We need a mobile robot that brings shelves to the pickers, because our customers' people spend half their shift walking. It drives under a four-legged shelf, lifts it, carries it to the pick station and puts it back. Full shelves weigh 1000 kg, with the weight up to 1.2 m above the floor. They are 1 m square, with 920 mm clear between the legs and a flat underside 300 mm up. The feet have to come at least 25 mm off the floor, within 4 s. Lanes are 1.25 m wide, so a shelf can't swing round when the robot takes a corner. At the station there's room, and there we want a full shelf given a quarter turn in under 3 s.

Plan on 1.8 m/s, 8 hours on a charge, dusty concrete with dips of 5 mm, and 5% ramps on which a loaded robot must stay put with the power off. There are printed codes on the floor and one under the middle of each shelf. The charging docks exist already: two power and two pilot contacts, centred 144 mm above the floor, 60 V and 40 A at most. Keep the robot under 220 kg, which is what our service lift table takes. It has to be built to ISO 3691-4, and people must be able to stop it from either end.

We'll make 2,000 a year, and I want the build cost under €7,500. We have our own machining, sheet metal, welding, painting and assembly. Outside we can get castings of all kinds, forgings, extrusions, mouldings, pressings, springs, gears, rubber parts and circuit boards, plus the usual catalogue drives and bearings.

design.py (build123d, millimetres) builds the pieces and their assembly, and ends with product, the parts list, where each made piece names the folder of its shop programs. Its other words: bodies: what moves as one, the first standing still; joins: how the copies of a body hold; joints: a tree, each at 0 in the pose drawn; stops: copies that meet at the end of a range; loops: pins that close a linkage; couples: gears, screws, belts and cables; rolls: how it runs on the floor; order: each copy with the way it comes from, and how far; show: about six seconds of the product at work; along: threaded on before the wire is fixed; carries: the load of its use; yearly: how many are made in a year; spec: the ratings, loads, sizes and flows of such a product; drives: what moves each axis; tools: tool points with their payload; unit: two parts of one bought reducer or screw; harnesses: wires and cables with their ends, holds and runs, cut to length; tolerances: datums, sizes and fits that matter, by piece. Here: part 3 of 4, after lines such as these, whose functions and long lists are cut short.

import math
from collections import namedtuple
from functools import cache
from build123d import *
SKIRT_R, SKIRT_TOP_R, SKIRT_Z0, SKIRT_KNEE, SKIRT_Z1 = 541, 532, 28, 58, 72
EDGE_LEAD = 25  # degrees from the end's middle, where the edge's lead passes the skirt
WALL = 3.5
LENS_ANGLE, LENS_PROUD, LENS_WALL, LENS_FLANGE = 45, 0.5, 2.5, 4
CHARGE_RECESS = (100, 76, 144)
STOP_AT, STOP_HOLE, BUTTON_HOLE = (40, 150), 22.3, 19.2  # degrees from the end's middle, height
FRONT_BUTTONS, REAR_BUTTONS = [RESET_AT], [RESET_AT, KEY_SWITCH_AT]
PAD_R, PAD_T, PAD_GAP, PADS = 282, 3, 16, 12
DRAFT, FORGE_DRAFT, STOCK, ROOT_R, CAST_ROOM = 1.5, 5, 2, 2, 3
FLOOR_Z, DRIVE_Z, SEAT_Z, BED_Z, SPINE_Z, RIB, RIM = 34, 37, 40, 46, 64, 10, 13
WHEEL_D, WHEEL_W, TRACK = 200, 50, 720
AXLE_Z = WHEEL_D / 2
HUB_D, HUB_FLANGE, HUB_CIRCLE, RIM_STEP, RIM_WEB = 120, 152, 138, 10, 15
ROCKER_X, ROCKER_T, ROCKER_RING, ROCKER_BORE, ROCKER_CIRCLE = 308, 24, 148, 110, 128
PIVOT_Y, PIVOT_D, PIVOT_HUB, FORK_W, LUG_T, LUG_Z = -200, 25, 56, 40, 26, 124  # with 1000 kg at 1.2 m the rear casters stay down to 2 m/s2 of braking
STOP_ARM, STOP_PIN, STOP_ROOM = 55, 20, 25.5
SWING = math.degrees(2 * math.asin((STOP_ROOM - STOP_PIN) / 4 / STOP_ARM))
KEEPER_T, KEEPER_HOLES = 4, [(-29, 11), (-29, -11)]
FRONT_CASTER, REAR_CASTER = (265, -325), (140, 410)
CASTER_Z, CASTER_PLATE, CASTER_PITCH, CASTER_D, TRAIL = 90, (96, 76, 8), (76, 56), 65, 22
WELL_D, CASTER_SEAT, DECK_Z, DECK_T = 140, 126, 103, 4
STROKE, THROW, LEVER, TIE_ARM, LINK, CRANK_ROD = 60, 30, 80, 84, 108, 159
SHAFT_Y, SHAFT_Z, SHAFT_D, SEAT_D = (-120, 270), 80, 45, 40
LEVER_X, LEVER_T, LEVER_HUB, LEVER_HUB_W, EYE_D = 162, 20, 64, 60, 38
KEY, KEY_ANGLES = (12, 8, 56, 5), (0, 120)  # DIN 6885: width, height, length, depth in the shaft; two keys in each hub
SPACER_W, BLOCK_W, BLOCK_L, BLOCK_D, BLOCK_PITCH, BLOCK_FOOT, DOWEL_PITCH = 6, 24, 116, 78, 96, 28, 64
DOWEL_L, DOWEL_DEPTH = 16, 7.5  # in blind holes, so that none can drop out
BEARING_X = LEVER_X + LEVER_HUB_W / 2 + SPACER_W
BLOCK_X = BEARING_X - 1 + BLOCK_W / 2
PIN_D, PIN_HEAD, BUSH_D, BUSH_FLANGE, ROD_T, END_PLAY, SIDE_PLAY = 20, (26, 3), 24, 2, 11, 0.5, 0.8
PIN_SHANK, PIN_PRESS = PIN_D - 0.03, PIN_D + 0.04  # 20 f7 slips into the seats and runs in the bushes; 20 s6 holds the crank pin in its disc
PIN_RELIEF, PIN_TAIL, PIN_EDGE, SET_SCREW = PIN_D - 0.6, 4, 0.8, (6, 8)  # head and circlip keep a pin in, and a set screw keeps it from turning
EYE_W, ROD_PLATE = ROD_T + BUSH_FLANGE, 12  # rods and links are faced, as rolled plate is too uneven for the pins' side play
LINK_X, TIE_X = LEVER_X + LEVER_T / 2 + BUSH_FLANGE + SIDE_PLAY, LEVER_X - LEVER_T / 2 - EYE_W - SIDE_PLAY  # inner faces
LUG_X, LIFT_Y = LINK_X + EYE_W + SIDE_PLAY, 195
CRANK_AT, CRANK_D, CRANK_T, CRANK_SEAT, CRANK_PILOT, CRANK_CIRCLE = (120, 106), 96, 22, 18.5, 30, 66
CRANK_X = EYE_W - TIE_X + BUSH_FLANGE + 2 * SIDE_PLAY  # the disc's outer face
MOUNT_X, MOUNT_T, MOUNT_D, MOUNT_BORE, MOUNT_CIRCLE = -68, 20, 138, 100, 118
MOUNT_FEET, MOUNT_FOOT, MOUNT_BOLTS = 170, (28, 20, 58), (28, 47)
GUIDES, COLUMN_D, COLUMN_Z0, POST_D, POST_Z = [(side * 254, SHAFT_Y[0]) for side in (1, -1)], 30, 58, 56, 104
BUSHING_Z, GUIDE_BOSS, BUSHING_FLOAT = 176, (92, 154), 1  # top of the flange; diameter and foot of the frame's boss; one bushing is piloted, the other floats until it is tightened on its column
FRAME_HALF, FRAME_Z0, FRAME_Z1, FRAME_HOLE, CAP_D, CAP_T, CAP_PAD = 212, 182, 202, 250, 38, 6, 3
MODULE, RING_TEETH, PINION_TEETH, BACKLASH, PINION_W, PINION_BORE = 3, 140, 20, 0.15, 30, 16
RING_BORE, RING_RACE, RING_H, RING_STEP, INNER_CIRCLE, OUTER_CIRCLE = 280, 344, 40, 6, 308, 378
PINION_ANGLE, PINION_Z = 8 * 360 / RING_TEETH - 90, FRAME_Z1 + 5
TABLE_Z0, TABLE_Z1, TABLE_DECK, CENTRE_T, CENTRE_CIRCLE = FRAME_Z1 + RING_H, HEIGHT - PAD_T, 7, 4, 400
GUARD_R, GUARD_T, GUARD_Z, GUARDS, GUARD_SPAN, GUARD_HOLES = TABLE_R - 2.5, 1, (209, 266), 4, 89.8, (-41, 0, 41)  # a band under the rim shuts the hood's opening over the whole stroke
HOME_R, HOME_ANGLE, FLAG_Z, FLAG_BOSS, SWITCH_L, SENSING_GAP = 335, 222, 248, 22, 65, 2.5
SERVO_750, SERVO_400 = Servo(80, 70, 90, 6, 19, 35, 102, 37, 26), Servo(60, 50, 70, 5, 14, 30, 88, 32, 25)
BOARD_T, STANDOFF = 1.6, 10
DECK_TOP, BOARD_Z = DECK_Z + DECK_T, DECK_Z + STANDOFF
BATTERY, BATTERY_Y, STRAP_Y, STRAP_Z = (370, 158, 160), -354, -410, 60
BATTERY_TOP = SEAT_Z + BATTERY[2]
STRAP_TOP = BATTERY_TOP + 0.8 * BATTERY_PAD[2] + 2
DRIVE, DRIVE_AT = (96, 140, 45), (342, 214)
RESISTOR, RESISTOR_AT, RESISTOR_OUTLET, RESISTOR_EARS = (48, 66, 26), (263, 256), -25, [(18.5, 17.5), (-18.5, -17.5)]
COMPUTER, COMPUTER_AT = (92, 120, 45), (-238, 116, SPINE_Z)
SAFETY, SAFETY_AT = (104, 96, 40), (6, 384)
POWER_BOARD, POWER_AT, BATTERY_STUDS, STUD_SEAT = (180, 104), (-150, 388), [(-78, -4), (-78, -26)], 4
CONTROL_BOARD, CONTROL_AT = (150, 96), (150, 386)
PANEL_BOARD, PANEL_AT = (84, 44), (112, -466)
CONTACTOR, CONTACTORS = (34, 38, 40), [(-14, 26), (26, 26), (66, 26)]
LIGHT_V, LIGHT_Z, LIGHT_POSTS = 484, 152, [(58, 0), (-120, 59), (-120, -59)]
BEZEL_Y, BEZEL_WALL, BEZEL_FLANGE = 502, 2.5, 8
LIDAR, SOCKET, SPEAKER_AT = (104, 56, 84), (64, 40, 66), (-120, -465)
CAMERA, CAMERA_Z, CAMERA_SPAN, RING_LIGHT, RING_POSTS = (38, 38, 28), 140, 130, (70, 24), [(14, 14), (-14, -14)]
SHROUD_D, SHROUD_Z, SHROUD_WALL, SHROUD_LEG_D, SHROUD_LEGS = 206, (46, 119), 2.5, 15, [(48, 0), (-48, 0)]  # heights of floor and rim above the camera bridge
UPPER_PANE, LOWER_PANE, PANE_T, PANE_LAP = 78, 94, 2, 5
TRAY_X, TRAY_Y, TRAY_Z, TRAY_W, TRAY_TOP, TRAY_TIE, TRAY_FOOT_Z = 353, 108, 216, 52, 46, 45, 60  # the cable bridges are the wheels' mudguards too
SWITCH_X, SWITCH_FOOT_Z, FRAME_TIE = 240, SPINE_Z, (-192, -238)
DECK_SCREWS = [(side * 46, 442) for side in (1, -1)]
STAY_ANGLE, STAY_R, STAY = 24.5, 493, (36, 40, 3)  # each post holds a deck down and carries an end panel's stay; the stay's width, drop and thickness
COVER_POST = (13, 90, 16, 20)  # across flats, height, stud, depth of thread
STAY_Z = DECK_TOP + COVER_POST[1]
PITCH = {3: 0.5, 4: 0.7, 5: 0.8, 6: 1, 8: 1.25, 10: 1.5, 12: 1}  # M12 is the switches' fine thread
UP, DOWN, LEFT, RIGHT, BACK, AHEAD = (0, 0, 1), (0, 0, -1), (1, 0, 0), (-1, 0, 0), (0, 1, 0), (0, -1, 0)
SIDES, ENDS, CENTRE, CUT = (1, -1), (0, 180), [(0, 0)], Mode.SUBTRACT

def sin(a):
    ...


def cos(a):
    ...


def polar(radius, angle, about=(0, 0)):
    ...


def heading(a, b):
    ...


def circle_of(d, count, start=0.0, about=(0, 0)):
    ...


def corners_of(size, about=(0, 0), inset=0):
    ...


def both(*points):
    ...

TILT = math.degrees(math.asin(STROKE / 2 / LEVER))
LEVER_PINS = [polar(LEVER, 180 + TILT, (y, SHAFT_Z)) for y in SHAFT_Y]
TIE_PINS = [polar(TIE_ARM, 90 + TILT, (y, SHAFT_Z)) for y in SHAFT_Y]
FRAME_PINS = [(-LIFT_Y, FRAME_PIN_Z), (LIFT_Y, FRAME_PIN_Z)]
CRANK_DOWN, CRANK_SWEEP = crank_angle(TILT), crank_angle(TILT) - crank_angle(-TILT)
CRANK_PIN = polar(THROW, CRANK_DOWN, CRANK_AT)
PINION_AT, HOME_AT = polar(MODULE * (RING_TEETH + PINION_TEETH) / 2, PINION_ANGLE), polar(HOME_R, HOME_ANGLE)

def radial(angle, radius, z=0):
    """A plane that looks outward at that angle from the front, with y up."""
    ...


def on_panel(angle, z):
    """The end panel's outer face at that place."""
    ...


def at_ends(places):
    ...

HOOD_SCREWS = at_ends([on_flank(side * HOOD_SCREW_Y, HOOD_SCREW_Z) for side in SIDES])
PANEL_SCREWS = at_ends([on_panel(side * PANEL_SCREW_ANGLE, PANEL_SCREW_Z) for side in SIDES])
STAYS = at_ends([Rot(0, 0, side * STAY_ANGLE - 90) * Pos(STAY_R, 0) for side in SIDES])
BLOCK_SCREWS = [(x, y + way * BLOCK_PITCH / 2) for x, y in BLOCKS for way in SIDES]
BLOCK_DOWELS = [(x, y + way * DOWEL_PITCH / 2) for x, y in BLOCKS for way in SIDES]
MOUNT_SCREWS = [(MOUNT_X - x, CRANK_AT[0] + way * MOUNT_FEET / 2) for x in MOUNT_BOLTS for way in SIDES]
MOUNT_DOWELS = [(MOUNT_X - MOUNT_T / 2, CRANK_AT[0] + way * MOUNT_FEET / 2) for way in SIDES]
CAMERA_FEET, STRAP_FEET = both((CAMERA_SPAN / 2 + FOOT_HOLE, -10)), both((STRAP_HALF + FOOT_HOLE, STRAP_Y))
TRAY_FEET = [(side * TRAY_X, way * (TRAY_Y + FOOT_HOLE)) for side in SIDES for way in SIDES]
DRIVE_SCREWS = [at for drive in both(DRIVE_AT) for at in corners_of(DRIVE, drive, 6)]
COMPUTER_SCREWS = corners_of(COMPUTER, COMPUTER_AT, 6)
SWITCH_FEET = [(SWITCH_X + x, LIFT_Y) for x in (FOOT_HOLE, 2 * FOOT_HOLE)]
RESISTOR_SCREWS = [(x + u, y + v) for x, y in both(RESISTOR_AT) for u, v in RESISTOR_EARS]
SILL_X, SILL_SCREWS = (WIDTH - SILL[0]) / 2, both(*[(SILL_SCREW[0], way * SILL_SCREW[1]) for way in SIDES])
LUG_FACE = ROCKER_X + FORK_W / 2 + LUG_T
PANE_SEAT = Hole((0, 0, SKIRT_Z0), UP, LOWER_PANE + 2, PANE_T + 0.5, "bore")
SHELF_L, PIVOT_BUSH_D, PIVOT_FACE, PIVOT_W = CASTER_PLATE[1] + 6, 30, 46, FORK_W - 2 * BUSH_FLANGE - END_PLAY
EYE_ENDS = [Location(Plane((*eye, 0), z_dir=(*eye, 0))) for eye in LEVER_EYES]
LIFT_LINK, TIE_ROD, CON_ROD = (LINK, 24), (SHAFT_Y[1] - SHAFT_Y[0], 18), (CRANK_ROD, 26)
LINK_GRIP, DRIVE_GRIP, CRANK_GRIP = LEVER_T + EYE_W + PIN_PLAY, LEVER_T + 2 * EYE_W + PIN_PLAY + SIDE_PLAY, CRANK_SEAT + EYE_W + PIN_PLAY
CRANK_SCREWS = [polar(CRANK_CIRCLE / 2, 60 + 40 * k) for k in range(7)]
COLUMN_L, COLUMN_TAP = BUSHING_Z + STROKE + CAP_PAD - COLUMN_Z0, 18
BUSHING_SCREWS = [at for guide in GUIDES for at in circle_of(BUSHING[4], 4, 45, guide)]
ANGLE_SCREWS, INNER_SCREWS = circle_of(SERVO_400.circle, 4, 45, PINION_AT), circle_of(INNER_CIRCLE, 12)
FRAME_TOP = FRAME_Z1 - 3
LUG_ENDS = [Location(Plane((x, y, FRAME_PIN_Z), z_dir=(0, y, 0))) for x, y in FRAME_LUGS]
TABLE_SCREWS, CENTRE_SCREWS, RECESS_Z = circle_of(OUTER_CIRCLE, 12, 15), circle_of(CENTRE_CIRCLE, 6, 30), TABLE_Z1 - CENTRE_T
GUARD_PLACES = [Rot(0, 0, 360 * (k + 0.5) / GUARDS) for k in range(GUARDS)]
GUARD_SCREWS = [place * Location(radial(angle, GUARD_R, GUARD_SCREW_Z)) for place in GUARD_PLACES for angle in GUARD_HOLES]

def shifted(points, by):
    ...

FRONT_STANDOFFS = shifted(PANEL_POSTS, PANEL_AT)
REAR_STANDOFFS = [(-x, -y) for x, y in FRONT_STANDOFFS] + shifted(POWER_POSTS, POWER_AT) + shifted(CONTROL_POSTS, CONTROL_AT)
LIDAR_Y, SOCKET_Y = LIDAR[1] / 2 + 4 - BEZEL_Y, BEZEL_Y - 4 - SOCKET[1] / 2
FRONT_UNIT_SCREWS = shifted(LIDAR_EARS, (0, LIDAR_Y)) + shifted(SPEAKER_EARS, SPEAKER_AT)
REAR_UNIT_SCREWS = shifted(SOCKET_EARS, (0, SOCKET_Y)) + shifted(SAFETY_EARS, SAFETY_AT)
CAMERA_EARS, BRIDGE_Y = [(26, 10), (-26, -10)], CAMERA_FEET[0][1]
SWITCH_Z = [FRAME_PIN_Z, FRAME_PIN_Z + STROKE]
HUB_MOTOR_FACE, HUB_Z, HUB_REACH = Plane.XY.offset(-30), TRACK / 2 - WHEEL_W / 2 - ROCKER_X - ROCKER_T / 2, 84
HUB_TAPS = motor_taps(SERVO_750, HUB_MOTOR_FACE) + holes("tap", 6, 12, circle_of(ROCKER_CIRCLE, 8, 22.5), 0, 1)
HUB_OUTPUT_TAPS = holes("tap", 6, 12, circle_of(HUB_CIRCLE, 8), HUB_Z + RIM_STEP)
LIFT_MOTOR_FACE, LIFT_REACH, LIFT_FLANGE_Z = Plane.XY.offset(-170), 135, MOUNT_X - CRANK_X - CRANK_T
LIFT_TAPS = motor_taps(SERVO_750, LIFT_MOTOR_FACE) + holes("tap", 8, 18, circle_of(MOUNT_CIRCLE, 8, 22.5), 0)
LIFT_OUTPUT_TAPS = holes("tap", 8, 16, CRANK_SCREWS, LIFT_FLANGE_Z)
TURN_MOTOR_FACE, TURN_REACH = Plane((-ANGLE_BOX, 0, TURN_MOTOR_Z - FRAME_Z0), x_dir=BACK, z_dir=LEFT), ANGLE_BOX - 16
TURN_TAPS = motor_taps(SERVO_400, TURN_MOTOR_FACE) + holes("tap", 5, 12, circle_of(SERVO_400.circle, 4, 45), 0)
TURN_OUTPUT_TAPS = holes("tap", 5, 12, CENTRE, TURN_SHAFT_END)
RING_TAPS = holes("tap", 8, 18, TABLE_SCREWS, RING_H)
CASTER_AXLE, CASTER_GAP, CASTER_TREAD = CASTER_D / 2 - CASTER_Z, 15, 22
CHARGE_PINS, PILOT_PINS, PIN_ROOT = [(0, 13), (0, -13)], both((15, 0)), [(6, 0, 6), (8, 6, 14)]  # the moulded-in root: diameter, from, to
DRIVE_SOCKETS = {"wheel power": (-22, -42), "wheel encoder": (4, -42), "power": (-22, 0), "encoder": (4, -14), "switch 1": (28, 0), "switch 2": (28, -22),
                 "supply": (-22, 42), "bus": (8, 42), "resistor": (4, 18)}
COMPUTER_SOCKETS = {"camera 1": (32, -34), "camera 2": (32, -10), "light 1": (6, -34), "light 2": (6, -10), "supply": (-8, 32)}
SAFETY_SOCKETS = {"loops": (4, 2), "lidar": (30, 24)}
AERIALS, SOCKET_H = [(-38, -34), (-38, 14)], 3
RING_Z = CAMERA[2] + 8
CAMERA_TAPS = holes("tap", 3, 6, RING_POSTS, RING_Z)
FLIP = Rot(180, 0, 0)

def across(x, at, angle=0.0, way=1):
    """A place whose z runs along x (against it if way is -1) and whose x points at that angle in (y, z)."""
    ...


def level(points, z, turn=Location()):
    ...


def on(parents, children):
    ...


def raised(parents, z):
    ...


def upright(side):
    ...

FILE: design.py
def motor_screws(servo):
    return level(circle_of(servo.circle, 4, 45), -8, FLIP)


PIVOT = (PIVOT_Y, AXLE_Z)
ROCKERS = [across(side * ROCKER_X, PIVOT, 0, side) for side in SIDES]
LUG_FACES = [across(side * LUG_FACE, PIVOT, 0, side) for side in SIDES]
HUBS = [across(side * (ROCKER_X + ROCKER_T / 2), (0, AXLE_Z), upright(side), side) for side in SIDES]
WHEEL_MOTORS = on(HUBS, [Location(HUB_MOTOR_FACE)])
WHEEL_ENCODERS = [place * Pos(0, 0, -SERVO_750.stator - SERVO_750.brake) * Rot(0, 0, -90 * side) for place, side in zip(WHEEL_MOTORS, SIDES)]
CASTERS = level(both(FRONT_CASTER, REAR_CASTER), CASTER_Z)
CORNERS = [(k, side) for k in (0, 1) for side in SIDES]  # front left, front right, rear left, rear right
SHAFT_ENDS = [across(side * BEARING_X, (SHAFT_Y[k], SHAFT_Z), 0, side) for k, side in CORNERS]
BELL_CRANKS = [across(side * LEVER_X, (SHAFT_Y[k], SHAFT_Z), TILT) for k, side in CORNERS]
LINKS = [across(side * LINK_X, LEVER_PINS[k], heading(LEVER_PINS[k], FRAME_PINS[k]), side) for k, side in CORNERS]
TIE_RODS = [across(side * (TIE_X + ROD_T), TIE_PINS[0], 0, -side) for side in SIDES]
CON_RODS = [across(BUSH_FLANGE - TIE_X + SIDE_PLAY, CRANK_PIN, heading(CRANK_PIN, TIE_PINS[1]))]
LINK_PINS = [*[across(side * (LINK_X + ROD_T + SIDE_PLAY), LEVER_PINS[k], 0, -side) for k, side in CORNERS],
             *[across(side * (LUG_X + LEVER_T), FRAME_PINS[k], 0, -side) for k, side in CORNERS],
             *[across(side * (LEVER_X + LEVER_T / 2), TIE_PINS[k], 0, -side) for k, side in CORNERS[:3]]]
DRIVE_PINS = [across(-LEVER_X - LEVER_T / 2, TIE_PINS[1])]
MOUNTS = [across(MOUNT_X, CRANK_AT, 180, -1)]
CRANKS = [across(MOUNT_X, CRANK_AT, CRANK_DOWN, -1)]
CRANK_PINS = [across(CRANK_X + CRANK_SEAT, CRANK_PIN, 0, -1)]
LIFT_MOTORS = on(MOUNTS, [Location(LIFT_MOTOR_FACE)])
TURN_MOTORS = on(level([PINION_AT], FRAME_Z0), [Location(TURN_MOTOR_FACE)])
LIGHT_BOARDS = at_ends([radial(LENS_ANGLE, LIGHT_V, LIGHT_Z), Location(radial(-LENS_ANGLE, LIGHT_V, LIGHT_Z)) * Rot(0, 0, 180)])
STOPS = at_ends([on_panel(*STOP_AT)])
BUTTONS = [Rot(0, 0, end) * Location(on_panel(*at)) for end, buttons in zip(ENDS, (FRONT_BUTTONS, REAR_BUTTONS)) for at in buttons]
CAMERAS = [Pos(0, 0, CAMERA_Z), Pos(0, 0, CAMERA_Z - 3) * Rot(0, 180, 0)]
SWITCH_FACE = LUG_X + LEVER_T + PIN_HEAD[1] + SENSING_GAP
SWITCHES = [*[across(SWITCH_FACE, (LIFT_Y, z)) for z in SWITCH_Z], Pos(*HOME_AT, FLAG_Z - 8 - SENSING_GAP) * FLIP]
TIE_MOUNTS = [Pos(*FRAME_TIE, FRAME_Z0 + 2) * FLIP * Rot(0, 0, 90), Pos(165, STRAP_Y, STRAP_TOP) * Rot(0, 0, -60), across(-CAMERA_SPAN / 2 - 1.5, (BRIDGE_Y, 118), 90, -1),
              *level([(SAFETY_AT[0] + x, SAFETY_AT[1] - 24) for x in (30, -30)], DECK_TOP + SAFETY[2], Rot(0, 0, 90)), *level(both((254, 346)), DECK_TOP),
              *[Pos(side * (LUG_FACE - LUG_T / 2), PIVOT_Y - STOP_ARM, LUG_Z) * Rot(0, 0, -20 * side) for side in SIDES]]
SOCKET_FLOOR, HOME = [Location(radial(180, BEZEL_Y - 16, CHARGE_RECESS[2]))], [Location()]
PLACES = {
    "Base": HOME, "Hood": HOME, "Front panel": HOME, "Rear panel": [Rot(0, 0, 180)], "Lidar bezel": HOME, "Charge bezel": [Rot(0, 0, 180)],
    "Button side lens": at_ends(HOME), "Plain side lens": at_ends(HOME), "Contact edge": at_ends(HOME),
    "Cover washer": PANEL_SCREWS + HOOD_SCREWS, "Cover screw": raised(PANEL_SCREWS + HOOD_SCREWS, 1.2),
    "Light board": raised(LIGHT_BOARDS, -BOARD_T), "Light screw": on(LIGHT_BOARDS, level(LIGHT_POSTS, -BOARD_T, FLIP)),
    "Stop switch": STOPS, "Stop button": STOPS, "Stop nut": raised(STOPS, -WALL - 6.25), "Push button": BUTTONS[:2], "Key switch": BUTTONS[2:], "Button nut": raised(BUTTONS, -WALL - 4.2),
    "Caster plate": CASTERS, "Caster fork": CASTERS, "Caster wheel": on(CASTERS, [across(0, (TRAIL, CASTER_AXLE))]),
    "Caster screw": on(CASTERS, level(corners_of(CASTER_PITCH), -6, FLIP)),
    "Rocker": ROCKERS, "Pivot bush": on(ROCKERS, [Pos(0, 0, -PIVOT_W / 2), Pos(0, 0, PIVOT_W / 2) * FLIP]),
    "Pivot pin": LUG_FACES, "Keeper plate": LUG_FACES, "Keeper screw": on(LUG_FACES, level(KEEPER_HOLES, KEEPER_T)), "Stop pin": on(LUG_FACES, [Pos(-STOP_ARM, 0)]),
    "Hub reducer": HUBS, "Hub input": WHEEL_MOTORS, "Hub output": HUBS, "Hub screw": on(HUBS, level(circle_of(ROCKER_CIRCLE, 8, 22.5), -ROCKER_T, FLIP)),
    "Wheel motor": WHEEL_MOTORS, "Wheel rotor": WHEEL_MOTORS, "Wheel brake": raised(WHEEL_MOTORS, -SERVO_750.stator), "Wheel encoder": WHEEL_ENCODERS,
    "Wheel sill": at_ends([Pos(SILL_X, 0, SKIRT_Z0)]), "Sill screw": level(SILL_SCREWS, SKIRT_Z1 + CAST_ROOM),
    "Motor screw": on(WHEEL_MOTORS + LIFT_MOTORS, motor_screws(SERVO_750)),
    "Rim": raised(HUBS, HUB_Z), "Tyre": raised(HUBS, HUB_Z), "Rim screw": on(HUBS, level(circle_of(HUB_CIRCLE, 8), HUB_Z + RIM_STEP + RIM_WEB)),
    "Cross shaft": [across(0, (y, SHAFT_Z), TILT) for y in SHAFT_Y], "Bell crank": BELL_CRANKS, "Shaft key": on(BELL_CRANKS, [Rot(0, 0, angle) * Pos(SEAT_D / 2 - KEY[3], 0) for angle in KEY_ANGLES]),
    "Shaft spacer": raised(SHAFT_ENDS, -SPACER_W), "Bearing inner ring": SHAFT_ENDS, "Bearing outer ring": SHAFT_ENDS,
    "Bearing block": [across(side * BLOCK_X, (SHAFT_Y[k], SHAFT_Z), upright(-side), -side) for k, side in CORNERS],
    "Block dowel": level(BLOCK_DOWELS, SEAT_Z - DOWEL_DEPTH) + level(MOUNT_DOWELS, SPINE_Z - DOWEL_DEPTH), "Block screw": level(BLOCK_SCREWS, SEAT_Z + BLOCK_FOOT),
    "Lift link": LINKS, "Tie rod": TIE_RODS, "Crank rod": CON_RODS,
    "Eye bush": [*on(LINKS, [Pos(), Pos(LINK, 0, ROD_T) * FLIP]), *on(TIE_RODS, [Pos(), Pos(TIE_ROD[0], 0)]), *on(CON_RODS, [Pos(0, 0, ROD_T) * FLIP, Pos(CRANK_ROD, 0)])],
    "Link pin": LINK_PINS, "Drive pin": DRIVE_PINS, "Crank pin": CRANK_PINS, "Set screw": raised(on(BELL_CRANKS, EYE_ENDS) + LUG_ENDS, PIN_SHANK / 2 + SET_SCREW[1]),
    "Circlip": raised(LINK_PINS, LINK_GRIP + 0.05) + raised(DRIVE_PINS, DRIVE_GRIP + 0.05) + raised(CRANK_PINS, CRANK_GRIP + 0.05),
    "Reducer mount": MOUNTS, "Mount screw": level(MOUNT_SCREWS, SPINE_Z + MOUNT_FOOT[1]),
    "Lift reducer": MOUNTS, "Lift input": LIFT_MOTORS, "Lift output": CRANKS, "Lift reducer screw": on(MOUNTS, level(circle_of(MOUNT_CIRCLE, 8, 22.5), MOUNT_T)),
    "Lift motor": LIFT_MOTORS, "Lift rotor": LIFT_MOTORS, "Lift brake": raised(LIFT_MOTORS, -SERVO_750.stator), "Lift encoder": raised(LIFT_MOTORS, -SERVO_750.stator - SERVO_750.brake),
    "Crank disc": raised(CRANKS, LIFT_FLANGE_Z), "Crank screw": on(CRANKS, level(CRANK_SCREWS, LIFT_FLANGE_Z + CRANK_T - 9)),
    "Guide column": level(GUIDES, COLUMN_Z0), "Column screw": level(GUIDES, SKIRT_Z0 + 15, FLIP), "Rest pad": level(GUIDES, POST_Z),
    "Cap pad": level(GUIDES, BUSHING_Z + STROKE), "Stop cap": level(GUIDES, COLUMN_Z0 + COLUMN_L), "Cap screw": level(GUIDES, COLUMN_Z0 + COLUMN_L + CAP_T),
    "Lift frame": HOME, "Guide bush": level(GUIDES, BUSHING_Z), "Bushing screw": level(BUSHING_SCREWS, BUSHING_Z),
    "Slewing inner ring": raised(HOME, FRAME_Z1), "Slewing gear ring": raised(HOME, FRAME_Z1), "Slewing screw": level(INNER_SCREWS, FRAME_Z1 + RING_H - RING_STEP),
    "Turn reducer": level([PINION_AT], FRAME_Z0), "Turn input": TURN_MOTORS, "Turn output": level([PINION_AT], FRAME_Z0, Rot(0, 0, PINION_ANGLE)),
    "Turn reducer screw": level(ANGLE_SCREWS, FRAME_TOP - 6), "Turn motor": TURN_MOTORS, "Turn rotor": TURN_MOTORS, "Turn brake": raised(TURN_MOTORS, -SERVO_400.stator),
    "Turn encoder": raised(TURN_MOTORS, -SERVO_400.stator - SERVO_400.brake), "Turn motor screw": on(TURN_MOTORS, motor_screws(SERVO_400)),
    "Pinion": level([PINION_AT], PINION_Z, Rot(0, 0, PINION_ANGLE)), "Pinion washer": level([PINION_AT], PINION_Z + PINION_W), "Pinion screw": level([PINION_AT], PINION_Z + PINION_W + 2),
    "Turntable": HOME, "Turntable screw": level(TABLE_SCREWS, RECESS_Z - 10), "Home flag": level([HOME_AT], FLAG_Z, FLIP),

    "Table guard": GUARD_PLACES, "Guard screw": raised(GUARD_SCREWS, GUARD_T),
    "Top pad": [Pos(0, 0, TABLE_Z1) * Rot(0, 0, 360 * (k + 0.5) / PADS) for k in range(PADS)],
    "Centre cover": raised(HOME, RECESS_Z), "Centre screw": level(CENTRE_SCREWS, TABLE_Z1 - 1.1),
    "Switch bracket": [Pos(SWITCH_X, LIFT_Y, SWITCH_FOOT_Z) * Rot(0, 0, 180)], "Proximity switch": SWITCHES,
    "Switch nut": [*[across(SWITCH_X + 1.5, (LIFT_Y, z), 90) for z in SWITCH_Z], Pos(*HOME_AT, FRAME_TOP)],
    "Camera bridge": [Pos(0, BRIDGE_Y, SPINE_Z)], "Camera": CAMERAS, "Camera screw": on(CAMERAS, level(CAMERA_EARS, 3)),
    "Camera shroud": raised(HOME, CAMERA_Z), "Shroud screw": level(SHROUD_LEGS, CAMERA_Z + SHROUD_WALL),
    "Upper window": raised(HOME, CAMERA_Z + SHROUD_Z[0] + SHROUD_WALL), "Lower window": raised(HOME, SKIRT_Z0 + PANE_SEAT.depth - PANE_T),
    "Ring light board": raised(CAMERAS, RING_Z), "Ring light screw": on(CAMERAS, level(RING_POSTS, RING_Z + BOARD_T)),
    "Cable bridge": level(both((TRAY_X, 0)), TRAY_FOOT_Z, Rot(0, 0, 90)), "Battery": [Pos(0, BATTERY_Y, SEAT_Z)], "Battery strap": [Pos(0, STRAP_Y, STRAP_Z)],
    "Battery pad": [Pos(0, BATTERY_Y + way * BATTERY[1] / 2, SEAT_Z + 11) * Rot(-way * 90, 0, 0) for way in SIDES] + [Pos(0, STRAP_Y, BATTERY_TOP)],
    "Bracket screw": level(CAMERA_FEET, SPINE_Z + 3) + level(TRAY_FEET, TRAY_FOOT_Z + 2) + level(SWITCH_FEET, SWITCH_FOOT_Z + 3) + level(STRAP_FEET, STRAP_Z + 2),
    "Servo drive": level(both(DRIVE_AT), DRIVE_Z), "Computer": [Pos(*COMPUTER_AT)], "Aerial": on([Pos(*COMPUTER_AT)], level(AERIALS, COMPUTER[2])),
    "Braking resistor": level(both(RESISTOR_AT), DRIVE_Z), "Resistor screw": level(RESISTOR_SCREWS, DRIVE_Z + 4),
    "Case screw": level(DRIVE_SCREWS, DRIVE_Z + 4) + level(COMPUTER_SCREWS, COMPUTER_AT[2] + 4),
    "Front deck": raised(HOME, DECK_Z), "Rear deck": raised(HOME, DECK_Z), "Deck screw": level(DECK_SCREWS, DECK_TOP),
    "Cover post": raised(STAYS, DECK_TOP), "Panel stay": raised(STAYS, STAY_Z), "Stay screw": raised(STAYS, STAY_Z + STAY[2]),
    "Standoff": level(FRONT_STANDOFFS + REAR_STANDOFFS, DECK_Z), "Board screw": level(FRONT_STANDOFFS + REAR_STANDOFFS, BOARD_Z + BOARD_T),
    "Panel board": at_ends([Pos(*PANEL_AT, BOARD_Z)]), "Power board": [Pos(*POWER_AT, BOARD_Z)], "Control board": [Pos(*CONTROL_AT, BOARD_Z)],
    "Contactor": level(shifted(CONTACTORS, POWER_AT), BOARD_Z + BOARD_T), "Safety controller": [Pos(*SAFETY_AT, DECK_TOP)],
    "Lidar": [Pos(0, LIDAR_Y, DECK_TOP)], "Lidar window": [Pos(0, LIDAR_Y, DECK_TOP + LIDAR[2] - 30)],
    "Lidar lamp": on([Location(radial(0, BEZEL_Y - 4))], level([(-42, 166), (-42, 177)], 0)), "Speaker": [Pos(*SPEAKER_AT, DECK_TOP)],
    "Charge socket": [Pos(0, SOCKET_Y, DECK_TOP)], "Charge pin": on(SOCKET_FLOOR, level(CHARGE_PINS, 0)), "Pilot pin": on(SOCKET_FLOOR, level(PILOT_PINS, 0)),
    "Unit screw": level(FRONT_UNIT_SCREWS + REAR_UNIT_SCREWS, DECK_TOP + 4), "Tie mount": TIE_MOUNTS}


# ---------------------------------------------------------------- the product's lists
def copies(*pieces):
    return [f"{piece}-{k + 1}" for piece in pieces for k in range(len(PLACES[piece]))]


def some(piece, *numbers):
    return [f"{piece}-{k}" for k in numbers]


def share(k, of, *pieces):
    """The k-th of so many equal shares of each piece's copies."""
    return [copy for piece in pieces for n in [len(PLACES[piece]) // of] for copy in copies(piece)[k * n:(k + 1) * n]]


def threads(table):
    return [{"male": False, "d": h.d, "pitch": PITCH[h.d], "from": h.at, "to": tuple(Vector(h.at) + Vector(h.along) * h.depth)} for h in table]


def thread(male, d, pitch, z0, z1):
    return [{"male": male, "d": d, "pitch": pitch, "from": [0, 0, z0], "to": [0, 0, z1]}]


def bought(name, material, finish, grams, **words):
    return {"bought": name, "material": material, "finish": finish, "grams": grams, **words}


ALU, IRON, SHEET, PLATE, ALLOY_STEEL = "aluminium A356", "ductile iron", "mild steel S235", "structural steel S355", "alloy steel 42CrMo4"  # A356 comes in T6, and 42CrMo4 quenched and tempered
SILVER, BLACK = "#c4c6cf paint", "#17181b plastic"
MADE = {
    "Base": (ALU, SILVER), "Hood": ("ABS", SILVER), "Front panel": ("PC-ABS", BLACK), "Rear panel": ("PC-ABS", BLACK),
    "Lidar bezel": ("ABS", BLACK), "Charge bezel": ("ABS", BLACK), "Button side lens": ("PC", "#d2f4fa plastic"), "Plain side lens": ("PC", "#d2f4fa plastic"),
    "Rocker": (IRON, "dark grey paint"), "Pivot pin": (ALLOY_STEEL, "blackened steel"), "Stop pin": (ALLOY_STEEL, "blackened steel"), "Keeper plate": (SHEET, "zinc steel"),
    "Rim": ("aluminium 6061-T6", "aluminium"), "Tyre": ("TPU", "#d8b62a rubber"),  # polyurethane of 94 Shore A
    "Cross shaft": ("steel C45", "blackened steel"), "Bell crank": (ALLOY_STEEL, "zinc steel"), "Shaft spacer": ("steel C45", "zinc steel"),
    "Bearing block": (IRON, "dark grey paint"), "Lift link": (PLATE, "zinc steel"), "Tie rod": (PLATE, "zinc steel"), "Crank rod": (PLATE, "zinc steel"),
    "Link pin": (ALLOY_STEEL, "blackened steel"), "Drive pin": (ALLOY_STEEL, "blackened steel"), "Crank pin": (ALLOY_STEEL, "blackened steel"),
    "Crank disc": (ALLOY_STEEL, "blackened steel"), "Reducer mount": (IRON, "dark grey paint"), "Guide column": ("hardened shaft steel", "steel"),
    "Stop cap": ("steel C45", "zinc steel"), "Rest pad": ("rubber NBR", "black rubber"), "Cap pad": ("rubber NBR", "black rubber"), "Lift frame": (ALU, "aluminium"),
    "Pinion": ("case-hardening steel 16MnCr5", "blackened steel"), "Turntable": (ALU, "#3b3b41 paint"), "Top pad": ("rubber NBR", "#45454b rubber"),
    "Centre cover": ("ABS", "#4e4e55 plastic"), "Front deck": (SHEET, "zinc steel"), "Rear deck": (SHEET, "zinc steel"), "Camera bridge": (SHEET, "zinc steel"),
    "Battery pad": ("rubber EPDM", "black rubber"), "Cable bridge": (SHEET, "zinc steel"), "Battery strap": (SHEET, "black paint"), "Switch bracket": (SHEET, "zinc steel"),
    "Panel stay": (SHEET, "zinc steel"), "Camera shroud": ("ABS", BLACK), "Power board": ("FR4", "green plastic"), "Control board": ("FR4", "green plastic"), "Panel board": ("FR4", "green plastic"),
    "Light board": ("FR4", "white plastic"), "Ring light board": ("FR4", "black plastic"), "Wheel sill": (SHEET, SILVER), "Table guard": ("steel DC01", "black paint")}
SCREWS = {
    "Cover screw": "ISO7380 M5x12", "Pinion screw": "ISO7380 M5x12", "Light screw": "TAPPING 2.9x9.5", "Centre screw": "ISO10642 M4x12", "Cap screw": "ISO10642 M8x20",
    "Board screw": "ISO7380 M3x6", "Camera screw": "ISO7380 M3x6", "Ring light screw": "ISO7380 M3x6", "Unit screw": "ISO4762 M4x8", "Shroud screw": "ISO7380 M3x6",
    "Keeper screw": "ISO4762 M5x12", "Bracket screw": "ISO4762 M5x12", "Case screw": "ISO4762 M5x12", "Deck screw": "ISO4762 M5x12",
    "Turn reducer screw": "ISO4762 M5x20", "Turn motor screw": "ISO4762 M5x20", "Motor screw": "ISO4762 M6x20", "Rim screw": "ISO4762 M6x25",
    "Bushing screw": "ISO4762 M6x20", "Hub screw": "ISO4762 M6x35", "Caster screw": "ISO4762 M8x16", "Stay screw": "ISO4762 M8x16", "Home flag": "ISO4762 M8x12", "Crank screw": "ISO4762 M8x25",
    "Column screw": "ISO4762 M8x30", "Turntable screw": "ISO4762 M8x30", "Lift reducer screw": "ISO4762 M8x30", "Block screw": "ISO4762 M8x40",
    "Slewing screw": "ISO4762 M8x50", "Mount screw": "ISO4762 M10x40", "Sill screw": "ISO4762 M6x45", "Resistor screw": "ISO4762 M4x12", "Guard screw": "ISO7380 M3x6",
    "Set screw": "ISO4026 M{}x{}".format(*SET_SCREW)}
LOCKS = {**dict.fromkeys(("Cover screw", "Centre screw", "Shroud screw", "Unit screw"), " nylon patch"), "Light screw": ""}  # thread lock would craze the plastics that these hold
WHEEL_SERVO = "brushless servo motor 80 frame 48 V 750 W 2.4 N m 3000 rpm with encoder and spring brake 3.2 N m"
LIFT_SERVO = "brushless servo motor 80 frame 48 V 750 W 2.4 N m 3000 rpm with encoder and spring brake 3.2 N m"
TURN_SERVO = "brushless servo motor 60 frame 48 V 400 W 1.27 N m 3000 rpm with encoder and spring brake 1.5 N m"
HUB_UNIT = "two-stage planetary wheel hub reducer 15:1 with tapered roller bearings and lip seal"
LIFT_UNIT = "three-stage planetary reducer size 140, 300:1, 450 N m, flange output"
TURN_UNIT = "right-angle planetary reducer size 60, 25:1, 40 N m"
SLEWING = "sealed four-point ball slewing bearing 280 x 426 x 40, gear module 3, 140 teeth"
CASTER = "twin-wheel swivel castor 65 mm, polyurethane, 400 kg"
BALL_BEARING, STOP_UNIT = "ball bearing 6206-2RS C3", "emergency stop button 22 mm, 40 mm head, 2 NC, 24 V 3 A"
SCANNER, DOCK = "obstacle lidar 24 V 3 W, slowing and stopping zones", "floating charge socket 60 V 40 A with two pilot pins"
COMPUTER_UNIT = "fanless navigation computer 24 V 15 W with Wi-Fi and two aerials"
BOUGHT = {
    "Wheel motor": bought(WHEEL_SERVO, "aluminium", "black paint", 1900), "Wheel rotor": bought(WHEEL_SERVO, "steel", "steel", 980),
    "Wheel brake": bought(WHEEL_SERVO, "steel", "steel", 750), "Wheel encoder": bought(WHEEL_SERVO, "PA6", "dark grey plastic", 150),
    "Lift motor": bought(LIFT_SERVO, "aluminium", "black paint", 1900), "Lift rotor": bought(LIFT_SERVO, "steel", "steel", 980),
    "Lift brake": bought(LIFT_SERVO, "steel", "steel", 750), "Lift encoder": bought(LIFT_SERVO, "PA6", "dark grey plastic", 150),
    "Turn motor": bought(TURN_SERVO, "aluminium", "black paint", 900), "Turn rotor": bought(TURN_SERVO, "steel", "steel", 430),
    "Turn brake": bought(TURN_SERVO, "steel", "steel", 400), "Turn encoder": bought(TURN_SERVO, "PA6", "dark grey plastic", 90),
    "Hub reducer": bought(HUB_UNIT, "steel", "steel", 3400, threads=threads(HUB_TAPS)), "Hub input": bought(HUB_UNIT, "steel", "steel", 300),
    "Hub output": bought(HUB_UNIT, "steel", "blackened steel", 2200, threads=threads(HUB_OUTPUT_TAPS)),
    "Lift reducer": bought(LIFT_UNIT, "steel", "#2f4f7f paint", 10500, threads=threads(LIFT_TAPS)), "Lift input": bought(LIFT_UNIT, "steel", "steel", 400),
    "Lift output": bought(LIFT_UNIT, "steel", "steel", 3100, threads=threads(LIFT_OUTPUT_TAPS)),
    "Turn reducer": bought(TURN_UNIT, "aluminium", "#2f4f7f paint", 1400, threads=threads(TURN_TAPS)), "Turn input": bought(TURN_UNIT, "steel", "steel", 110),
    "Turn output": bought(TURN_UNIT, "steel", "steel", 550, threads=threads(TURN_OUTPUT_TAPS)),
    "Slewing inner ring": bought(SLEWING, "steel", "steel", 7800), "Slewing gear ring": bought(SLEWING, "steel", "steel", 10700, threads=threads(RING_TAPS)),
    "Caster plate": bought(CASTER, "steel", "zinc steel", 500), "Caster fork": bought(CASTER, "steel", "zinc steel", 420),
    "Caster wheel": bought(CASTER, "polyurethane on steel", "#a8271f plastic", 560),
    "Bearing inner ring": bought(BALL_BEARING, "steel", "steel", 85), "Bearing outer ring": bought(BALL_BEARING, "steel", "steel", 115),
    "Guide bush": bought("self-lubricating flanged bronze bush 30 x 45 x 64, graphite-plugged, LMF30 size", "bronze", "bronze", 650),
    "Pivot bush": bought("self-lubricating flanged bronze bush 25 x 30 x 18", "bronze", "bronze", 38), "Eye bush": bought("self-lubricating flanged bronze bush 20 x 24 x 13", "bronze", "bronze", 20),
    "Shaft key": bought("parallel key DIN 6885 A 12 x 8 x 56", "steel", "steel", 40),
    "Circlip": bought("circlip DIN 471 20 x 1.2", "spring steel", "blackened steel", 1.3, flexible=True),
    "Block dowel": {"bought": f"ISO2338 8x{DOWEL_L}"},  # m6 in H7, drawn size on size
    "Standoff": {"bought": "STANDOFF M3x10"},
    "Switch nut": {"bought": "ISO4035 M12x1"},
    "Cover post": bought("hexagon spacer M8 x 90, male and female", "steel", "zinc steel", 100, threads=thread(True, 8, 1.25, 0, -COVER_POST[2]) + thread(False, 8, 1.25, COVER_POST[1], COVER_POST[1] - COVER_POST[3])),
    "Pinion washer": bought("shaft end washer 5.3 x 22 x 2", "steel", "zinc steel", 6), "Cover washer": bought("large washer ISO 7093 5.3 x 15 x 1.2", "stainless steel 304", "stainless steel", 1.5),
    "Tie mount": bought("self-adhesive cable tie mount 20 x 20", "PA6", "white plastic", 1),
    "Contact edge": bought("self-adhesive safety contact edge 14 mm, 8k2 end resistor", "rubber EPDM", "black rubber", 110),
    "Stop switch": bought(STOP_UNIT, "PA6", "#b9962e plastic", 40, threads=thread(True, STOP_HOLE - 0.3, 1, 0, -16)), "Stop button": bought(STOP_UNIT, "PA6", "#d3221a plastic", 12),
    "Stop nut": bought("panel nut M22 x 1", "PA6", "black plastic", 3, threads=thread(False, STOP_HOLE - 0.3, 1, 0, 6)),
    "Push button": bought("stainless push button 19 mm, 24 V 2 A", "stainless steel 304", "stainless steel", 22, threads=thread(True, BUTTON_HOLE - 0.2, 1, 0, -16)),
    "Key switch": bought("tubular key switch 19 mm, on-off, 24 V 2 A", "stainless steel 304", "stainless steel", 30, threads=thread(True, BUTTON_HOLE - 0.2, 1, 0, -16)),
    "Button nut": bought("panel nut M19 x 1", "brass", "chrome", 5, threads=thread(False, BUTTON_HOLE - 0.2, 1, 0, 4)),
    "Lidar": bought(SCANNER, "PC", BLACK, 420), "Lidar window": bought(SCANNER, "PC", "#23262e plastic", 40), "Lidar lamp": bought(SCANNER, "PC", "white plastic", 0.1),
    "Charge socket": bought(DOCK, "PA6-GF30 V0", BLACK, 220), "Charge pin": bought(DOCK, "copper", "chrome", 5), "Pilot pin": bought(DOCK, "copper", "chrome", 3),
    "Speaker": bought("warning speaker 24 V 2 W", "ABS", "black plastic", 60),
    "Battery": bought("lithium-ion battery 50.4 V 50 Ah, 120 A peak, with BMS protection, fuse, main switch on an enable loop, thermistors and CAN", "steel", "#27486e paint", 18000),
    "Servo drive": bought("dual-axis servo drive 48 V, 2 x 20 A, 60 A peak, CAN, STO, two brake outputs, braking chopper, switch inputs", "aluminium", "dark grey paint", 750),
    "Braking resistor": bought("aluminium-housed braking resistor 2.2 ohm 100 W, 2 kJ pulse, with leads", "aluminium", "#b9962e paint", 120),
    "Upper window": bought(f"coated glass window {UPPER_PANE} x {PANE_T}", "glass", "clear", 24), "Lower window": bought(f"coated glass window {LOWER_PANE} x {PANE_T}", "glass", "clear", 35),
    "Computer": bought(COMPUTER_UNIT, "aluminium", "aluminium", 650), "Aerial": bought(COMPUTER_UNIT, "TPE", "black plastic", 10),
    "Safety controller": bought("safety controller 24 V 3 W, two channels, contactor monitoring, PL d", "PC", "yellow plastic", 300),
    "Contactor": bought("board-mounted DC contactor 60 V 80 A with mirror contact, coil 24 V 2 W", "PBT-GF30 V0", "black plastic", 95),
    "Camera": bought("code camera, global shutter, USB 5 V 1.5 W, with lens", "aluminium", "black paint", 85, threads=threads(CAMERA_TAPS)),
    "Proximity switch": bought("inductive proximity switch M12, 4 mm, 24 V PNP", "brass", "chrome", 30, threads=thread(True, 12, 1, 0, SWITCH_L - 4))}

HANDS, CORNER_NAMES = ("left", "right"), ("front left", "front right", "rear left", "rear right")
BODIES = {"base": copies("Base"),
          "crank": copies("Lift output", "Crank disc", "Crank screw", "Crank pin") + ["Circlip-13"], "lift rotor": copies("Lift rotor", "Lift input"),
          "crank rod": ["Crank rod-1", *some("Eye bush", 13, 14)],
          "lift frame": [*copies("Lift frame", "Guide bush", "Bushing screw", "Slewing inner ring", "Slewing screw", "Turn reducer", "Turn reducer screw", "Turn motor", "Turn brake",
                                 "Turn encoder", "Turn motor screw"), *some("Link pin", 5, 6, 7, 8), *some("Circlip", 5, 6, 7, 8), *share(2, 3, "Set screw"), "Proximity switch-3", "Switch nut-3", "Tie mount-1"],
          "turntable": copies("Turntable", "Slewing gear ring", "Turntable screw", "Home flag", "Top pad", "Centre cover", "Centre screw", "Table guard", "Guard screw"),
          "pinion": copies("Pinion", "Turn output", "Pinion washer", "Pinion screw"), "turn rotor": copies("Turn rotor", "Turn input")}
JOINTS, LOOPS, STOP_PAIRS = [], [], []


def hinge(name, parent, at, axis, moves=None, **words):
    JOINTS.append({"name": name, "type": "hinge", "on": parent, "moves": moves or name, "at": at, "axis": axis, **words})


hinge("lift crank", "base", (CRANK_X + CRANK_T, *CRANK_AT), RIGHT, "crank", range=[0, CRANK_SWEEP])
hinge("lift rotor", "base", tuple(LIFT_MOTORS[0].position), RIGHT)
hinge("crank rod", "crank", (CRANK_X - EYE_W / 2, *CRANK_PIN), LEFT)
JOINTS.append({"name": "lift", "type": "slide", "on": "base", "moves": "lift frame", "at": (*GUIDES[0], FRAME_Z0), "axis": UP, "range": [0, STROKE]})
hinge("turntable", "lift frame", (0, 0, FRAME_Z1 + RING_H / 2), UP)
hinge("pinion", "lift frame", (*PINION_AT, FRAME_Z0), UP)
hinge("turn rotor", "lift frame", tuple(TURN_MOTORS[0].position), LEFT)
for k, where in enumerate(("front", "rear")):
    BODIES[f"{where} shaft"] = [*share(k, 2, "Cross shaft", "Bell crank", "Shaft key", "Shaft spacer", "Bearing inner ring"), *some("Link pin", 2 * k + 1, 2 * k + 2, 2 * k + 9),
                              "Drive pin-1" if k else "Link pin-10", *some("Circlip", 2 * k + 1, 2 * k + 2, 2 * k + 9, 2 * k + 10), *share(k, 3, "Set screw")]
    hinge(f"{where} shaft", "base", (0, SHAFT_Y[k], SHAFT_Z), RIGHT, range=[0, 2 * TILT])
for k, (hand, side) in enumerate(zip(HANDS, SIDES)):
    BODIES[f"{hand} rocker"] = share(k, 2, "Rocker", "Pivot bush", "Hub reducer", "Hub screw", "Wheel motor", "Wheel brake", "Wheel encoder") + share(k, 3, "Motor screw") + share(k, 4, "Caster plate", "Caster screw")
    BODIES[f"{hand} wheel"], BODIES[f"{hand} rotor"] = share(k, 2, "Rim", "Tyre", "Hub output", "Rim screw"), share(k, 2, "Wheel rotor", "Hub input")
    BODIES[f"{hand} tie rod"] = [f"Tie rod-{k + 1}", *some("Eye bush", 2 * k + 9, 2 * k + 10)]
    hinge(f"{hand} rocker", "base", (side * ROCKER_X, *PIVOT), LEFT, range=[-SWING, SWING], holds_by="load")  # it stands on wheel and caster, and follows the floor
    hinge(f"{hand} wheel", f"{hand} rocker", (side * TRACK / 2, 0, AXLE_Z), LEFT)
    hinge(f"{hand} rotor", f"{hand} rocker", tuple(WHEEL_MOTORS[k].position), LEFT)
    hinge(f"{hand} tie rod", "rear shaft", (side * (TIE_X + ROD_T / 2), *TIE_PINS[1]), LEFT)
    LOOPS.append({"between": [f"{hand} tie rod", "front shaft"], "at": (side * (TIE_X + ROD_T / 2), *TIE_PINS[0]), "axis": LEFT})
    STOP_PAIRS += [{"joint": f"{hand} rocker", "at": way * SWING, "between": share(k, 2, "Rocker", "Stop pin")} for way in SIDES]
for n, (corner, (k, side)) in enumerate(zip(CORNER_NAMES, CORNERS)):
    BODIES[f"{corner} link"] = [f"Lift link-{n + 1}", *some("Eye bush", 2 * n + 1, 2 * n + 2)]
    BODIES[f"{corner} swivel"], BODIES[f"{corner} caster"] = [f"Caster fork-{n + 1}"], [f"Caster wheel-{n + 1}"]
    hinge(f"{corner} link", f"{corner.split()[0]} shaft", (side * (LINK_X + ROD_T / 2), *LEVER_PINS[k]), LEFT)
    hinge(f"{corner} swivel", "base" if k else f"{HANDS[n]} rocker", tuple(CASTERS[n].position), UP)
    hinge(f"{corner} caster", f"{corner} swivel", tuple(PLACES["Caster wheel"][n].position), LEFT)
    LOOPS.append({"between": [f"{corner} link", "lift frame"], "at": (side * (LINK_X + ROD_T / 2), *FRAME_PINS[k]), "axis": LEFT})
LOOPS.append({"between": ["crank rod", "rear shaft"], "at": (CRANK_X - EYE_W / 2, *TIE_PINS[1]), "axis": LEFT})
STOP_PAIRS += [{"joint": "lift", "at": 0, "between": ["Guide bush-1", "Rest pad-1"]}, {"joint": "lift", "at": STROKE, "between": ["Guide bush-1", "Cap pad-1"]}]


def joined(how, firsts, seconds):
    """Joins each of the first copies to its share of the second."""
    return [[copy, seconds[k * len(seconds) // len(firsts)], how] for k, copy in enumerate(firsts)]


PANELS = copies("Front panel", "Rear panel")
JOINS = [*joined("glue", copies("Button side lens"), PANELS), *joined("glue", copies("Plain side lens"), PANELS), *joined("glue", copies("Lidar bezel", "Charge bezel"), PANELS),
         *joined("glue", copies("Contact edge", "Rest pad"), ["Base-1"]), *joined("glue", copies("Top pad"), ["Turntable-1"]), *joined("glue", copies("Battery pad"), ["Battery-1"]),
         *joined("glue", copies("Cap pad"), copies("Stop cap")), *joined("glue", copies("Panel stay"), PANELS),
         *joined("glue", copies("Upper window", "Lower window"), copies("Camera shroud", "Base")),  # bedded in silicone all round
         *joined("glue", copies("Tie mount"), ["Lift frame-1", "Battery strap-1", "Camera bridge-1", *2 * ["Safety controller-1"], *2 * ["Rear deck-1"], *2 * ["Base-1"]]),
         *joined("press", copies("Block dowel"), ["Base-1"]), *joined("press", copies("Pivot bush"), copies("Rocker")),
         *joined("press", copies("Eye bush"), copies("Lift link", "Tie rod", "Crank rod")), *joined("press", copies("Crank pin"), copies("Crank disc")),
         *joined("press", copies("Bearing inner ring"), copies("Cross shaft")),
         *joined("press", copies("Standoff")[:4], ["Front deck-1"]), *joined("press", copies("Standoff")[4:], ["Rear deck-1"]),
         *joined("snap", copies("Circlip"), copies("Link pin", "Drive pin", "Crank pin")),  # spread with pliers and let into their grooves
         *joined("overmould", copies("Tyre"), copies("Rim")),  # polyurethane moulded onto the primed rim
         *joined("solder", copies("Contactor"), ["Power board-1"])]


def put(what, way=UP, travel=300):
    return {"put": [what] if isinstance(what, str) else what, "from": way, "travel": travel}


def along_axis(names, way=1, travel=None):
    """Steps that bring each copy in along its own z; a screw travels its own length."""
    steps = {}
    for copy in names:
        piece, _, number = copy.rpartition("-")
        axis = tuple(round(v * way, 5) for v in Plane(PLACES[piece][int(number) - 1]).z_dir)
        steps.setdefault((axis, travel or float(SCREWS[piece].split("x")[-1]) + 2), []).append(copy)
    return [put(group_of, axis, far) for (axis, far), group_of in steps.items()]


def group(name, first, *steps):
    return {"group": name, "steps": [{"put": first}, *steps]}


def pinned(number, *onward):
    """A pin and its circlip; onward is their way out from the pin's axis."""
    axis, length = Plane((LINK_PINS + DRIVE_PINS)[number - 1]).z_dir, (DRIVE_GRIP if number > len(LINK_PINS) else LINK_GRIP) + PIN_TAIL + 1
    return [{"put": [copies("Link pin", "Drive pin")[number - 1]], "path": [axis * -length, *onward]}, {"put": [f"Circlip-{number}"], "path": [axis * (PIN_TAIL + 1), *onward]}]


def bushed(name, rod_copy, first):
    return group(name, [rod_copy], *along_axis(some("Eye bush", first, first + 1), -1, 20))


def rocker_steps(k):
    hand, out, inward = HANDS[k], (SIDES[k], 0, 0), (-SIDES[k], 0, 0)
    mine = lambda *pieces: share(k, 2, *pieces)
    return [group(f"{hand} drive", mine("Rocker"), *along_axis(mine("Pivot bush"), -1, 25), put(mine("Hub reducer", "Hub input", "Hub output"), out, 50), *along_axis(mine("Hub screw")),
                  put(mine("Wheel motor", "Wheel rotor", "Wheel brake", "Wheel encoder"), inward, 50), *along_axis(share(k, 3, "Motor screw")),
                  put(share(k, 4, "Caster plate", "Caster fork", "Caster wheel"), DOWN, 40), *along_axis(share(k, 4, "Caster screw"))),
            put(f"@{hand} drive"), put(mine("Pivot pin", "Stop pin"), out, 110), put(mine("Keeper plate"), UP, 60), *along_axis(mine("Keeper screw"))]


def wheel_steps(k):
    """A wheel goes on, and comes off, through the gate in the skirt of the finished chassis."""
    name, mine = f"{HANDS[k]} wheel", lambda *pieces: share(k, 2, *pieces)
    return [group(name, mine("Rim"), {"put": mine("Tyre"), "in_place": "poured"}), put(f"@{name}", (SIDES[k], 0, 0), 120), *along_axis(mine("Rim screw"))]


def shaft_steps(k):
    name, mine = ("front shaft", "rear shaft")[k], lambda *pieces: share(k, 2, *pieces)
    links, steps = [], [put(mine("Shaft key")[n::2], (0, *polar(1, TILT + angle)), 15) for n, angle in enumerate(KEY_ANGLES)]
    for n, side in zip((2 * k, 2 * k + 1), SIDES):
        links.append(bushed(f"{CORNER_NAMES[n]} link", f"Lift link-{n + 1}", 2 * n + 1))
        steps += [put(what, (side, 0, 0), 80) for what in (f"Bell crank-{n + 1}", f"@{CORNER_NAMES[n]} link")] + pinned(n + 1) + along_axis([f"Set screw-{2 * n + 1}"])
        steps += [put(share(n, 4, *pieces), (side, 0, 0), 40) for pieces in (["Shaft spacer"], ["Bearing inner ring", "Bearing outer ring"], ["Bearing block"])]
    return [*links, group(name, mine("Cross shaft"), *steps), put(f"@{name}"), *along_axis(mine("Block screw"))]


def panel_steps(k):
    name, way, mine = ("front end", "rear end")[k], SIDES[k], lambda *pieces: share(k, 2, *pieces)
    buttons, inward = (slice(1), slice(1, 3))[k], lambda side: (-way * side * sin(LENS_ANGLE), way * cos(LENS_ANGLE), 0)
    return [group(name, [PANELS[k]], put(mine("Button side lens"), inward(1), 40), put(mine("Plain side lens"), inward(-1), 40),
                  put([copies("Lidar bezel", "Charge bezel")[k], *mine("Panel stay")], (0, way, 0), 40), put(mine("Stop switch", "Stop button"), tuple(Plane(STOPS[k]).z_dir), 60),
                  *along_axis(copies("Push button", "Key switch")[buttons], 1, 40), *along_axis(mine("Stop nut") + copies("Button nut")[buttons], -1, 50),
                  *along_axis(mine("Light board"), -1, 30), *along_axis(mine("Light screw"))),
            put(f"@{name}", (0, -way, 0)), *along_axis(share(k, 4, "Cover washer"), 1, 10), *along_axis(share(k, 4, "Cover screw")), *along_axis(mine("Stay screw"), 1, 80)]


ORDER = [
    {"put": ["Base-1"]}, put("Lower window-1", DOWN, 20), *[put(share(k, 4, "Caster plate", "Caster fork", "Caster wheel"), DOWN, 100) for k in (2, 3)], *along_axis(share(1, 2, "Caster screw")),
    put(copies("Block dowel", "Guide column")), *along_axis(copies("Column screw")), put(copies("Rest pad")),
    *rocker_steps(0), *rocker_steps(1), *shaft_steps(0), *shaft_steps(1),
    group("crank", ["Crank disc-1"], *along_axis(["Crank pin-1"], -1, 50)), bushed("crank rod", "Crank rod-1", 13),
    group("lift drive", ["Reducer mount-1"], put(copies("Lift reducer", "Lift input", "Lift output"), LEFT, 60), *along_axis(copies("Lift reducer screw")),
          put(copies("Lift motor", "Lift rotor", "Lift brake", "Lift encoder"), LEFT, 50), *along_axis(share(2, 3, "Motor screw")), put("@crank", RIGHT, 50), *along_axis(copies("Crank screw")),
          put("@crank rod", RIGHT, 30), *along_axis(["Circlip-13"], 1, 5)),
    put("@lift drive"), *along_axis(copies("Mount screw")),
    *[step for k, hand in enumerate(HANDS) for step in (bushed(f"{hand} tie rod", f"Tie rod-{k + 1}", 2 * k + 9), put(f"@{hand} tie rod"))],
    *[step for k in (9, 10, 11, 12) for step in pinned(k, (0, 0, 200))], *along_axis(some("Set screw", 2, 4, 6, 8)),
    group("cameras", ["Camera bridge-1"], *along_axis(copies("Camera"), 1, 110), *along_axis(copies("Camera screw")), *along_axis(copies("Ring light board"), 1, 80), *along_axis(copies("Ring light screw")),
          put("Tie mount-3", RIGHT, 20)),
    put("@cameras"), put(copies("Servo drive", "Braking resistor", "Cable bridge")), put(copies("Computer", "Aerial")), *along_axis(copies("Case screw", "Resistor screw") + copies("Bracket screw")[:6]),
    group("turn drive", copies("Turn reducer", "Turn input", "Turn output"), put(copies("Turn motor", "Turn rotor", "Turn brake", "Turn encoder"), RIGHT, 50), *along_axis(copies("Turn motor screw"))),
    group("lift frame", ["Lift frame-1"], put("Tie mount-1", DOWN, 60),
          put("@turn drive", DOWN, 80), *along_axis(copies("Turn reducer screw")),
          put(copies("Slewing inner ring", "Slewing gear ring"), UP, 60), *along_axis(copies("Slewing screw")), put("Pinion-1", UP, 50), put("Pinion washer-1", UP, 20),
          *along_axis(["Pinion screw-1"]), put("Proximity switch-3", DOWN, 70), put("Switch nut-3", UP, 60)),
    put("@lift frame"), put(copies("Guide bush"), UP, 140), *along_axis(copies("Bushing screw"), 1, 80),
    *along_axis(some("Link pin", 5, 6, 7, 8), -1, 300), *along_axis(some("Circlip", 5, 6, 7, 8), 1, 5), *along_axis(share(2, 3, "Set screw"), 1, 15),
    *[step for k, hand in enumerate(HANDS, 1) for step in (group(f"{hand} cap", [f"Stop cap-{k}"], put(f"Cap pad-{k}", DOWN, 20)), put(f"@{hand} cap"))], *along_axis(copies("Cap screw")),
    group("battery", ["Battery-1"], *along_axis(copies("Battery pad"), 1, 20)), put("@battery"), put(copies("Battery strap", "Switch bracket")),
    *along_axis(copies("Bracket screw")[6:]), put(some("Proximity switch", 1, 2), LEFT), put(some("Switch nut", 1, 2), LEFT),
    group("front deck", ["Front deck-1"], put(copies("Standoff")[:4], DOWN, 15)), group("rear deck", ["Rear deck-1"], put(copies("Standoff")[4:], DOWN, 15)),
    put("@front deck"), put("@rear deck"), *along_axis(copies("Deck screw")), put(copies("Cover post"), UP, COVER_POST[2] + 2),
    group("power board", ["Power board-1"], put(copies("Contactor"), UP, 20)), put("@power board"), put(copies("Panel board", "Control board", "Safety controller", "Speaker")),
    put(copies("Lidar", "Lidar window", "Lidar lamp")), put(copies("Charge socket", "Charge pin", "Pilot pin")), *along_axis(copies("Board screw", "Unit screw")), put(some("Tie mount", 2, *range(4, 10))),
    *[put(f"Contact edge-{k + 1}", (way * sin(EDGE_LEAD), -way * cos(EDGE_LEAD), 0), 60) for k, way in enumerate(SIDES)], *panel_steps(0), *panel_steps(1),
    group("turntable", ["Turntable-1"], *along_axis(["Home flag-1"]), put(copies("Top pad"), UP, 20),
          *[put(copy, tuple(-Plane(place).y_dir), 20) for copy, place in zip(copies("Table guard"), GUARD_PLACES)], *along_axis(copies("Guard screw"))),
    put("@turntable"), *along_axis(copies("Turntable screw")),
    group("shroud", ["Camera shroud-1"], put("Upper window-1", UP, 80)), put("@shroud"), *along_axis(copies("Shroud screw")), put("Centre cover-1"), *along_axis(copies("Centre screw")),
    *wheel_steps(0), *wheel_steps(1), put(copies("Wheel sill"), DOWN, 20), *along_axis(copies("Sill screw")),
    put("Hood-1"), *along_axis(share(1, 2, "Cover washer"), 1, 10), *along_axis(share(1, 2, "Cover screw"))]

# ---------------------------------------------------------------- wiring
RING_NETS, LIGHT_NETS, EDGE_NETS, SOUNDER_NETS = ["FLASH", "GND"], ["+24V", "BLUE_LOW", "RED_LOW"], ["EDGE", "GND"], ["+24V", None, "HORN_LOW"]
STOP_NETS = "STOP1_IN STOP1_OUT STOP2_IN STOP2_OUT".split()
TRUNK_NETS = ["+24V", "GND", "BLUE", "RED", "HORN", "RESET", "KEY", "EDGE", *STOP_NETS]
PANEL_NETS = [*LIGHT_NETS, *LIGHT_NETS, *STOP_NETS, "+24V", "RESET", "KEY", "GND"]
CONTROL_NETS = {ref: nets.split() for ref, nets in {
    "J1": "+24V GND K1 K2 K3 VBAT_SENSE VDRIVE_SENSE +24V_PC MIRROR GND",
    "J2": "+24V GND BLUE RED HORN RESET KEY EDGE_F LOOP1_OUT LOOP1_MID LOOP2_OUT LOOP2_MID",
    "J3": "+24V GND BLUE RED HORN RESET KEY EDGE_R LOOP1_MID LOOP1_IN LOOP2_MID LOOP2_IN",
    "J4": "+24V GND K1 K2 RESET EDGE_F EDGE_R LOOP1_OUT LOOP1_IN LOOP2_OUT LOOP2_IN CAN1_H CAN1_L MIRROR",
    "J5": "+24V GND CAN1_H CAN1_L K1 K2", "J6": "+24V GND CAN1_H CAN1_L K1 K2", "J7": "+24V_PC GND CAN2_H CAN2_L", "J8": "KEY GND CAN1_H CAN1_L", "J9": "PILOT GND"}.items()}

# Rails
#   50.4 V, 45 A, and 94 A for 1.5 s: battery > battery leads > F1 (70 A) on the power board. K1 and K2 in series feed each servo drive through a 40 A fuse.
#     K3 and a 40 A fuse take the 30 A from the charge socket. All four are slow bolt-down fuses for 70 V.
#   24 V, 1 A: converter U1 > control board > safety controller, lidar, contactor coils, lights, sounder and the drives' logic.
#     U1 is fed through diodes from the battery or from the charge socket, so K3 can close on a flat battery.
#   24 V, 1 A: converter U2 > computer > cameras (USB) and ring lights. 5 V and 3.3 V are made on the control board.
# Drivers and inputs
#   Servo drive-1: left wheel and lift with their brakes, both encoders, both lift switches and a braking resistor, each by its own lead.
#   Servo drive-2: right wheel with its brake, its encoder and a braking resistor by their leads; turntable motor, brake, encoder and home switch by the turntable loom.
#     Above 63 V a drive's chopper puts the braking energy that the battery doesn't take into its resistor.
#   Safety controller: stop buttons (two channels) and contact edges by panel looms and trunks, the lidar by the front trunk.
#     Its two outputs feed the coils of K1 and K2 and the drives' two STO inputs; it starts again only if the mirror contacts show that both have opened.
#     On a stop the drives first brake electrically, then K1 and K2 open (category 1). All four spring brakes are fed from the drives' power rail, and close when it fails.
#   Each end has a reset button. The key switch at the rear closes the enable loop of the battery's main switch; with the key out, the pack's terminals are dead.
COLOURS = "red black blue orange yellow green violet white brown grey pink white-blue white-red white-green".split()
PHASES, ENCODER_NETS, SWITCH_NETS, LIDAR_NETS = ["U", "V", "W", "PE"], ["5V", "0V", "DATA+", "DATA-"], ["24V", "0V", "OUT"], ["24V", "0V", "OSSD1", "OSSD2", "SLOW", "FIELD"]
HARNESSES = []

def harness(name, after, ends, runs, wires=(), cables=(), holds=None):
    HARNESSES.append({"name": name, "after": after, "ends": ends, "holds": holds or {}, "runs": runs, "wires": list(wires), "cables": list(cables)})


def plug(board_copy, ref, **words):
    return {"board": board_copy, "ref": ref, **words}


def end(copy, by, place, at, out, **words):
    """at and out are in the frame of the place."""
    frame = Plane(place)
    way = frame.from_local_coords(out) - frame.origin
    return {"on": copy, "by": by, "at": tuple(frame.from_local_coords(at)), "out": tuple(way), "row": tuple(frame.y_dir if out[0] else frame.x_dir), **words}


def socket(copy, name, by, **words):
    piece, _, number = copy.rpartition("-")
    size, sockets = {"Servo drive": (DRIVE, DRIVE_SOCKETS), "Computer": (COMPUTER, COMPUTER_SOCKETS), "Safety controller": (SAFETY, SAFETY_SOCKETS)}[piece]
    return end(copy, by, PLACES[piece][int(number) - 1], (*sockets[name], size[2] + SOCKET_H), UP, **words)


def motor_lead(copy, place, servo, out):
    return end(copy, "lead", place, (11 * out[0], servo.side / 2 + 7, 12 - servo.stator + 10 * out[2]), out, pitch=3.6)


def encoder_lead(copy, place, servo):
    return end(copy, "lead", place, (0, servo.side / 2 + 7, 3 - servo.stator - servo.brake - servo.encoder), DOWN)


def mount_tie(number, bundle):
    frame = Plane(TIE_MOUNTS[number - 1])
    return {"tie": f"Tie mount-{number}", "at": tuple(frame.from_local_coords((0, 0, 5.3 + bundle / 2))), "along": tuple(frame.y_dir)}
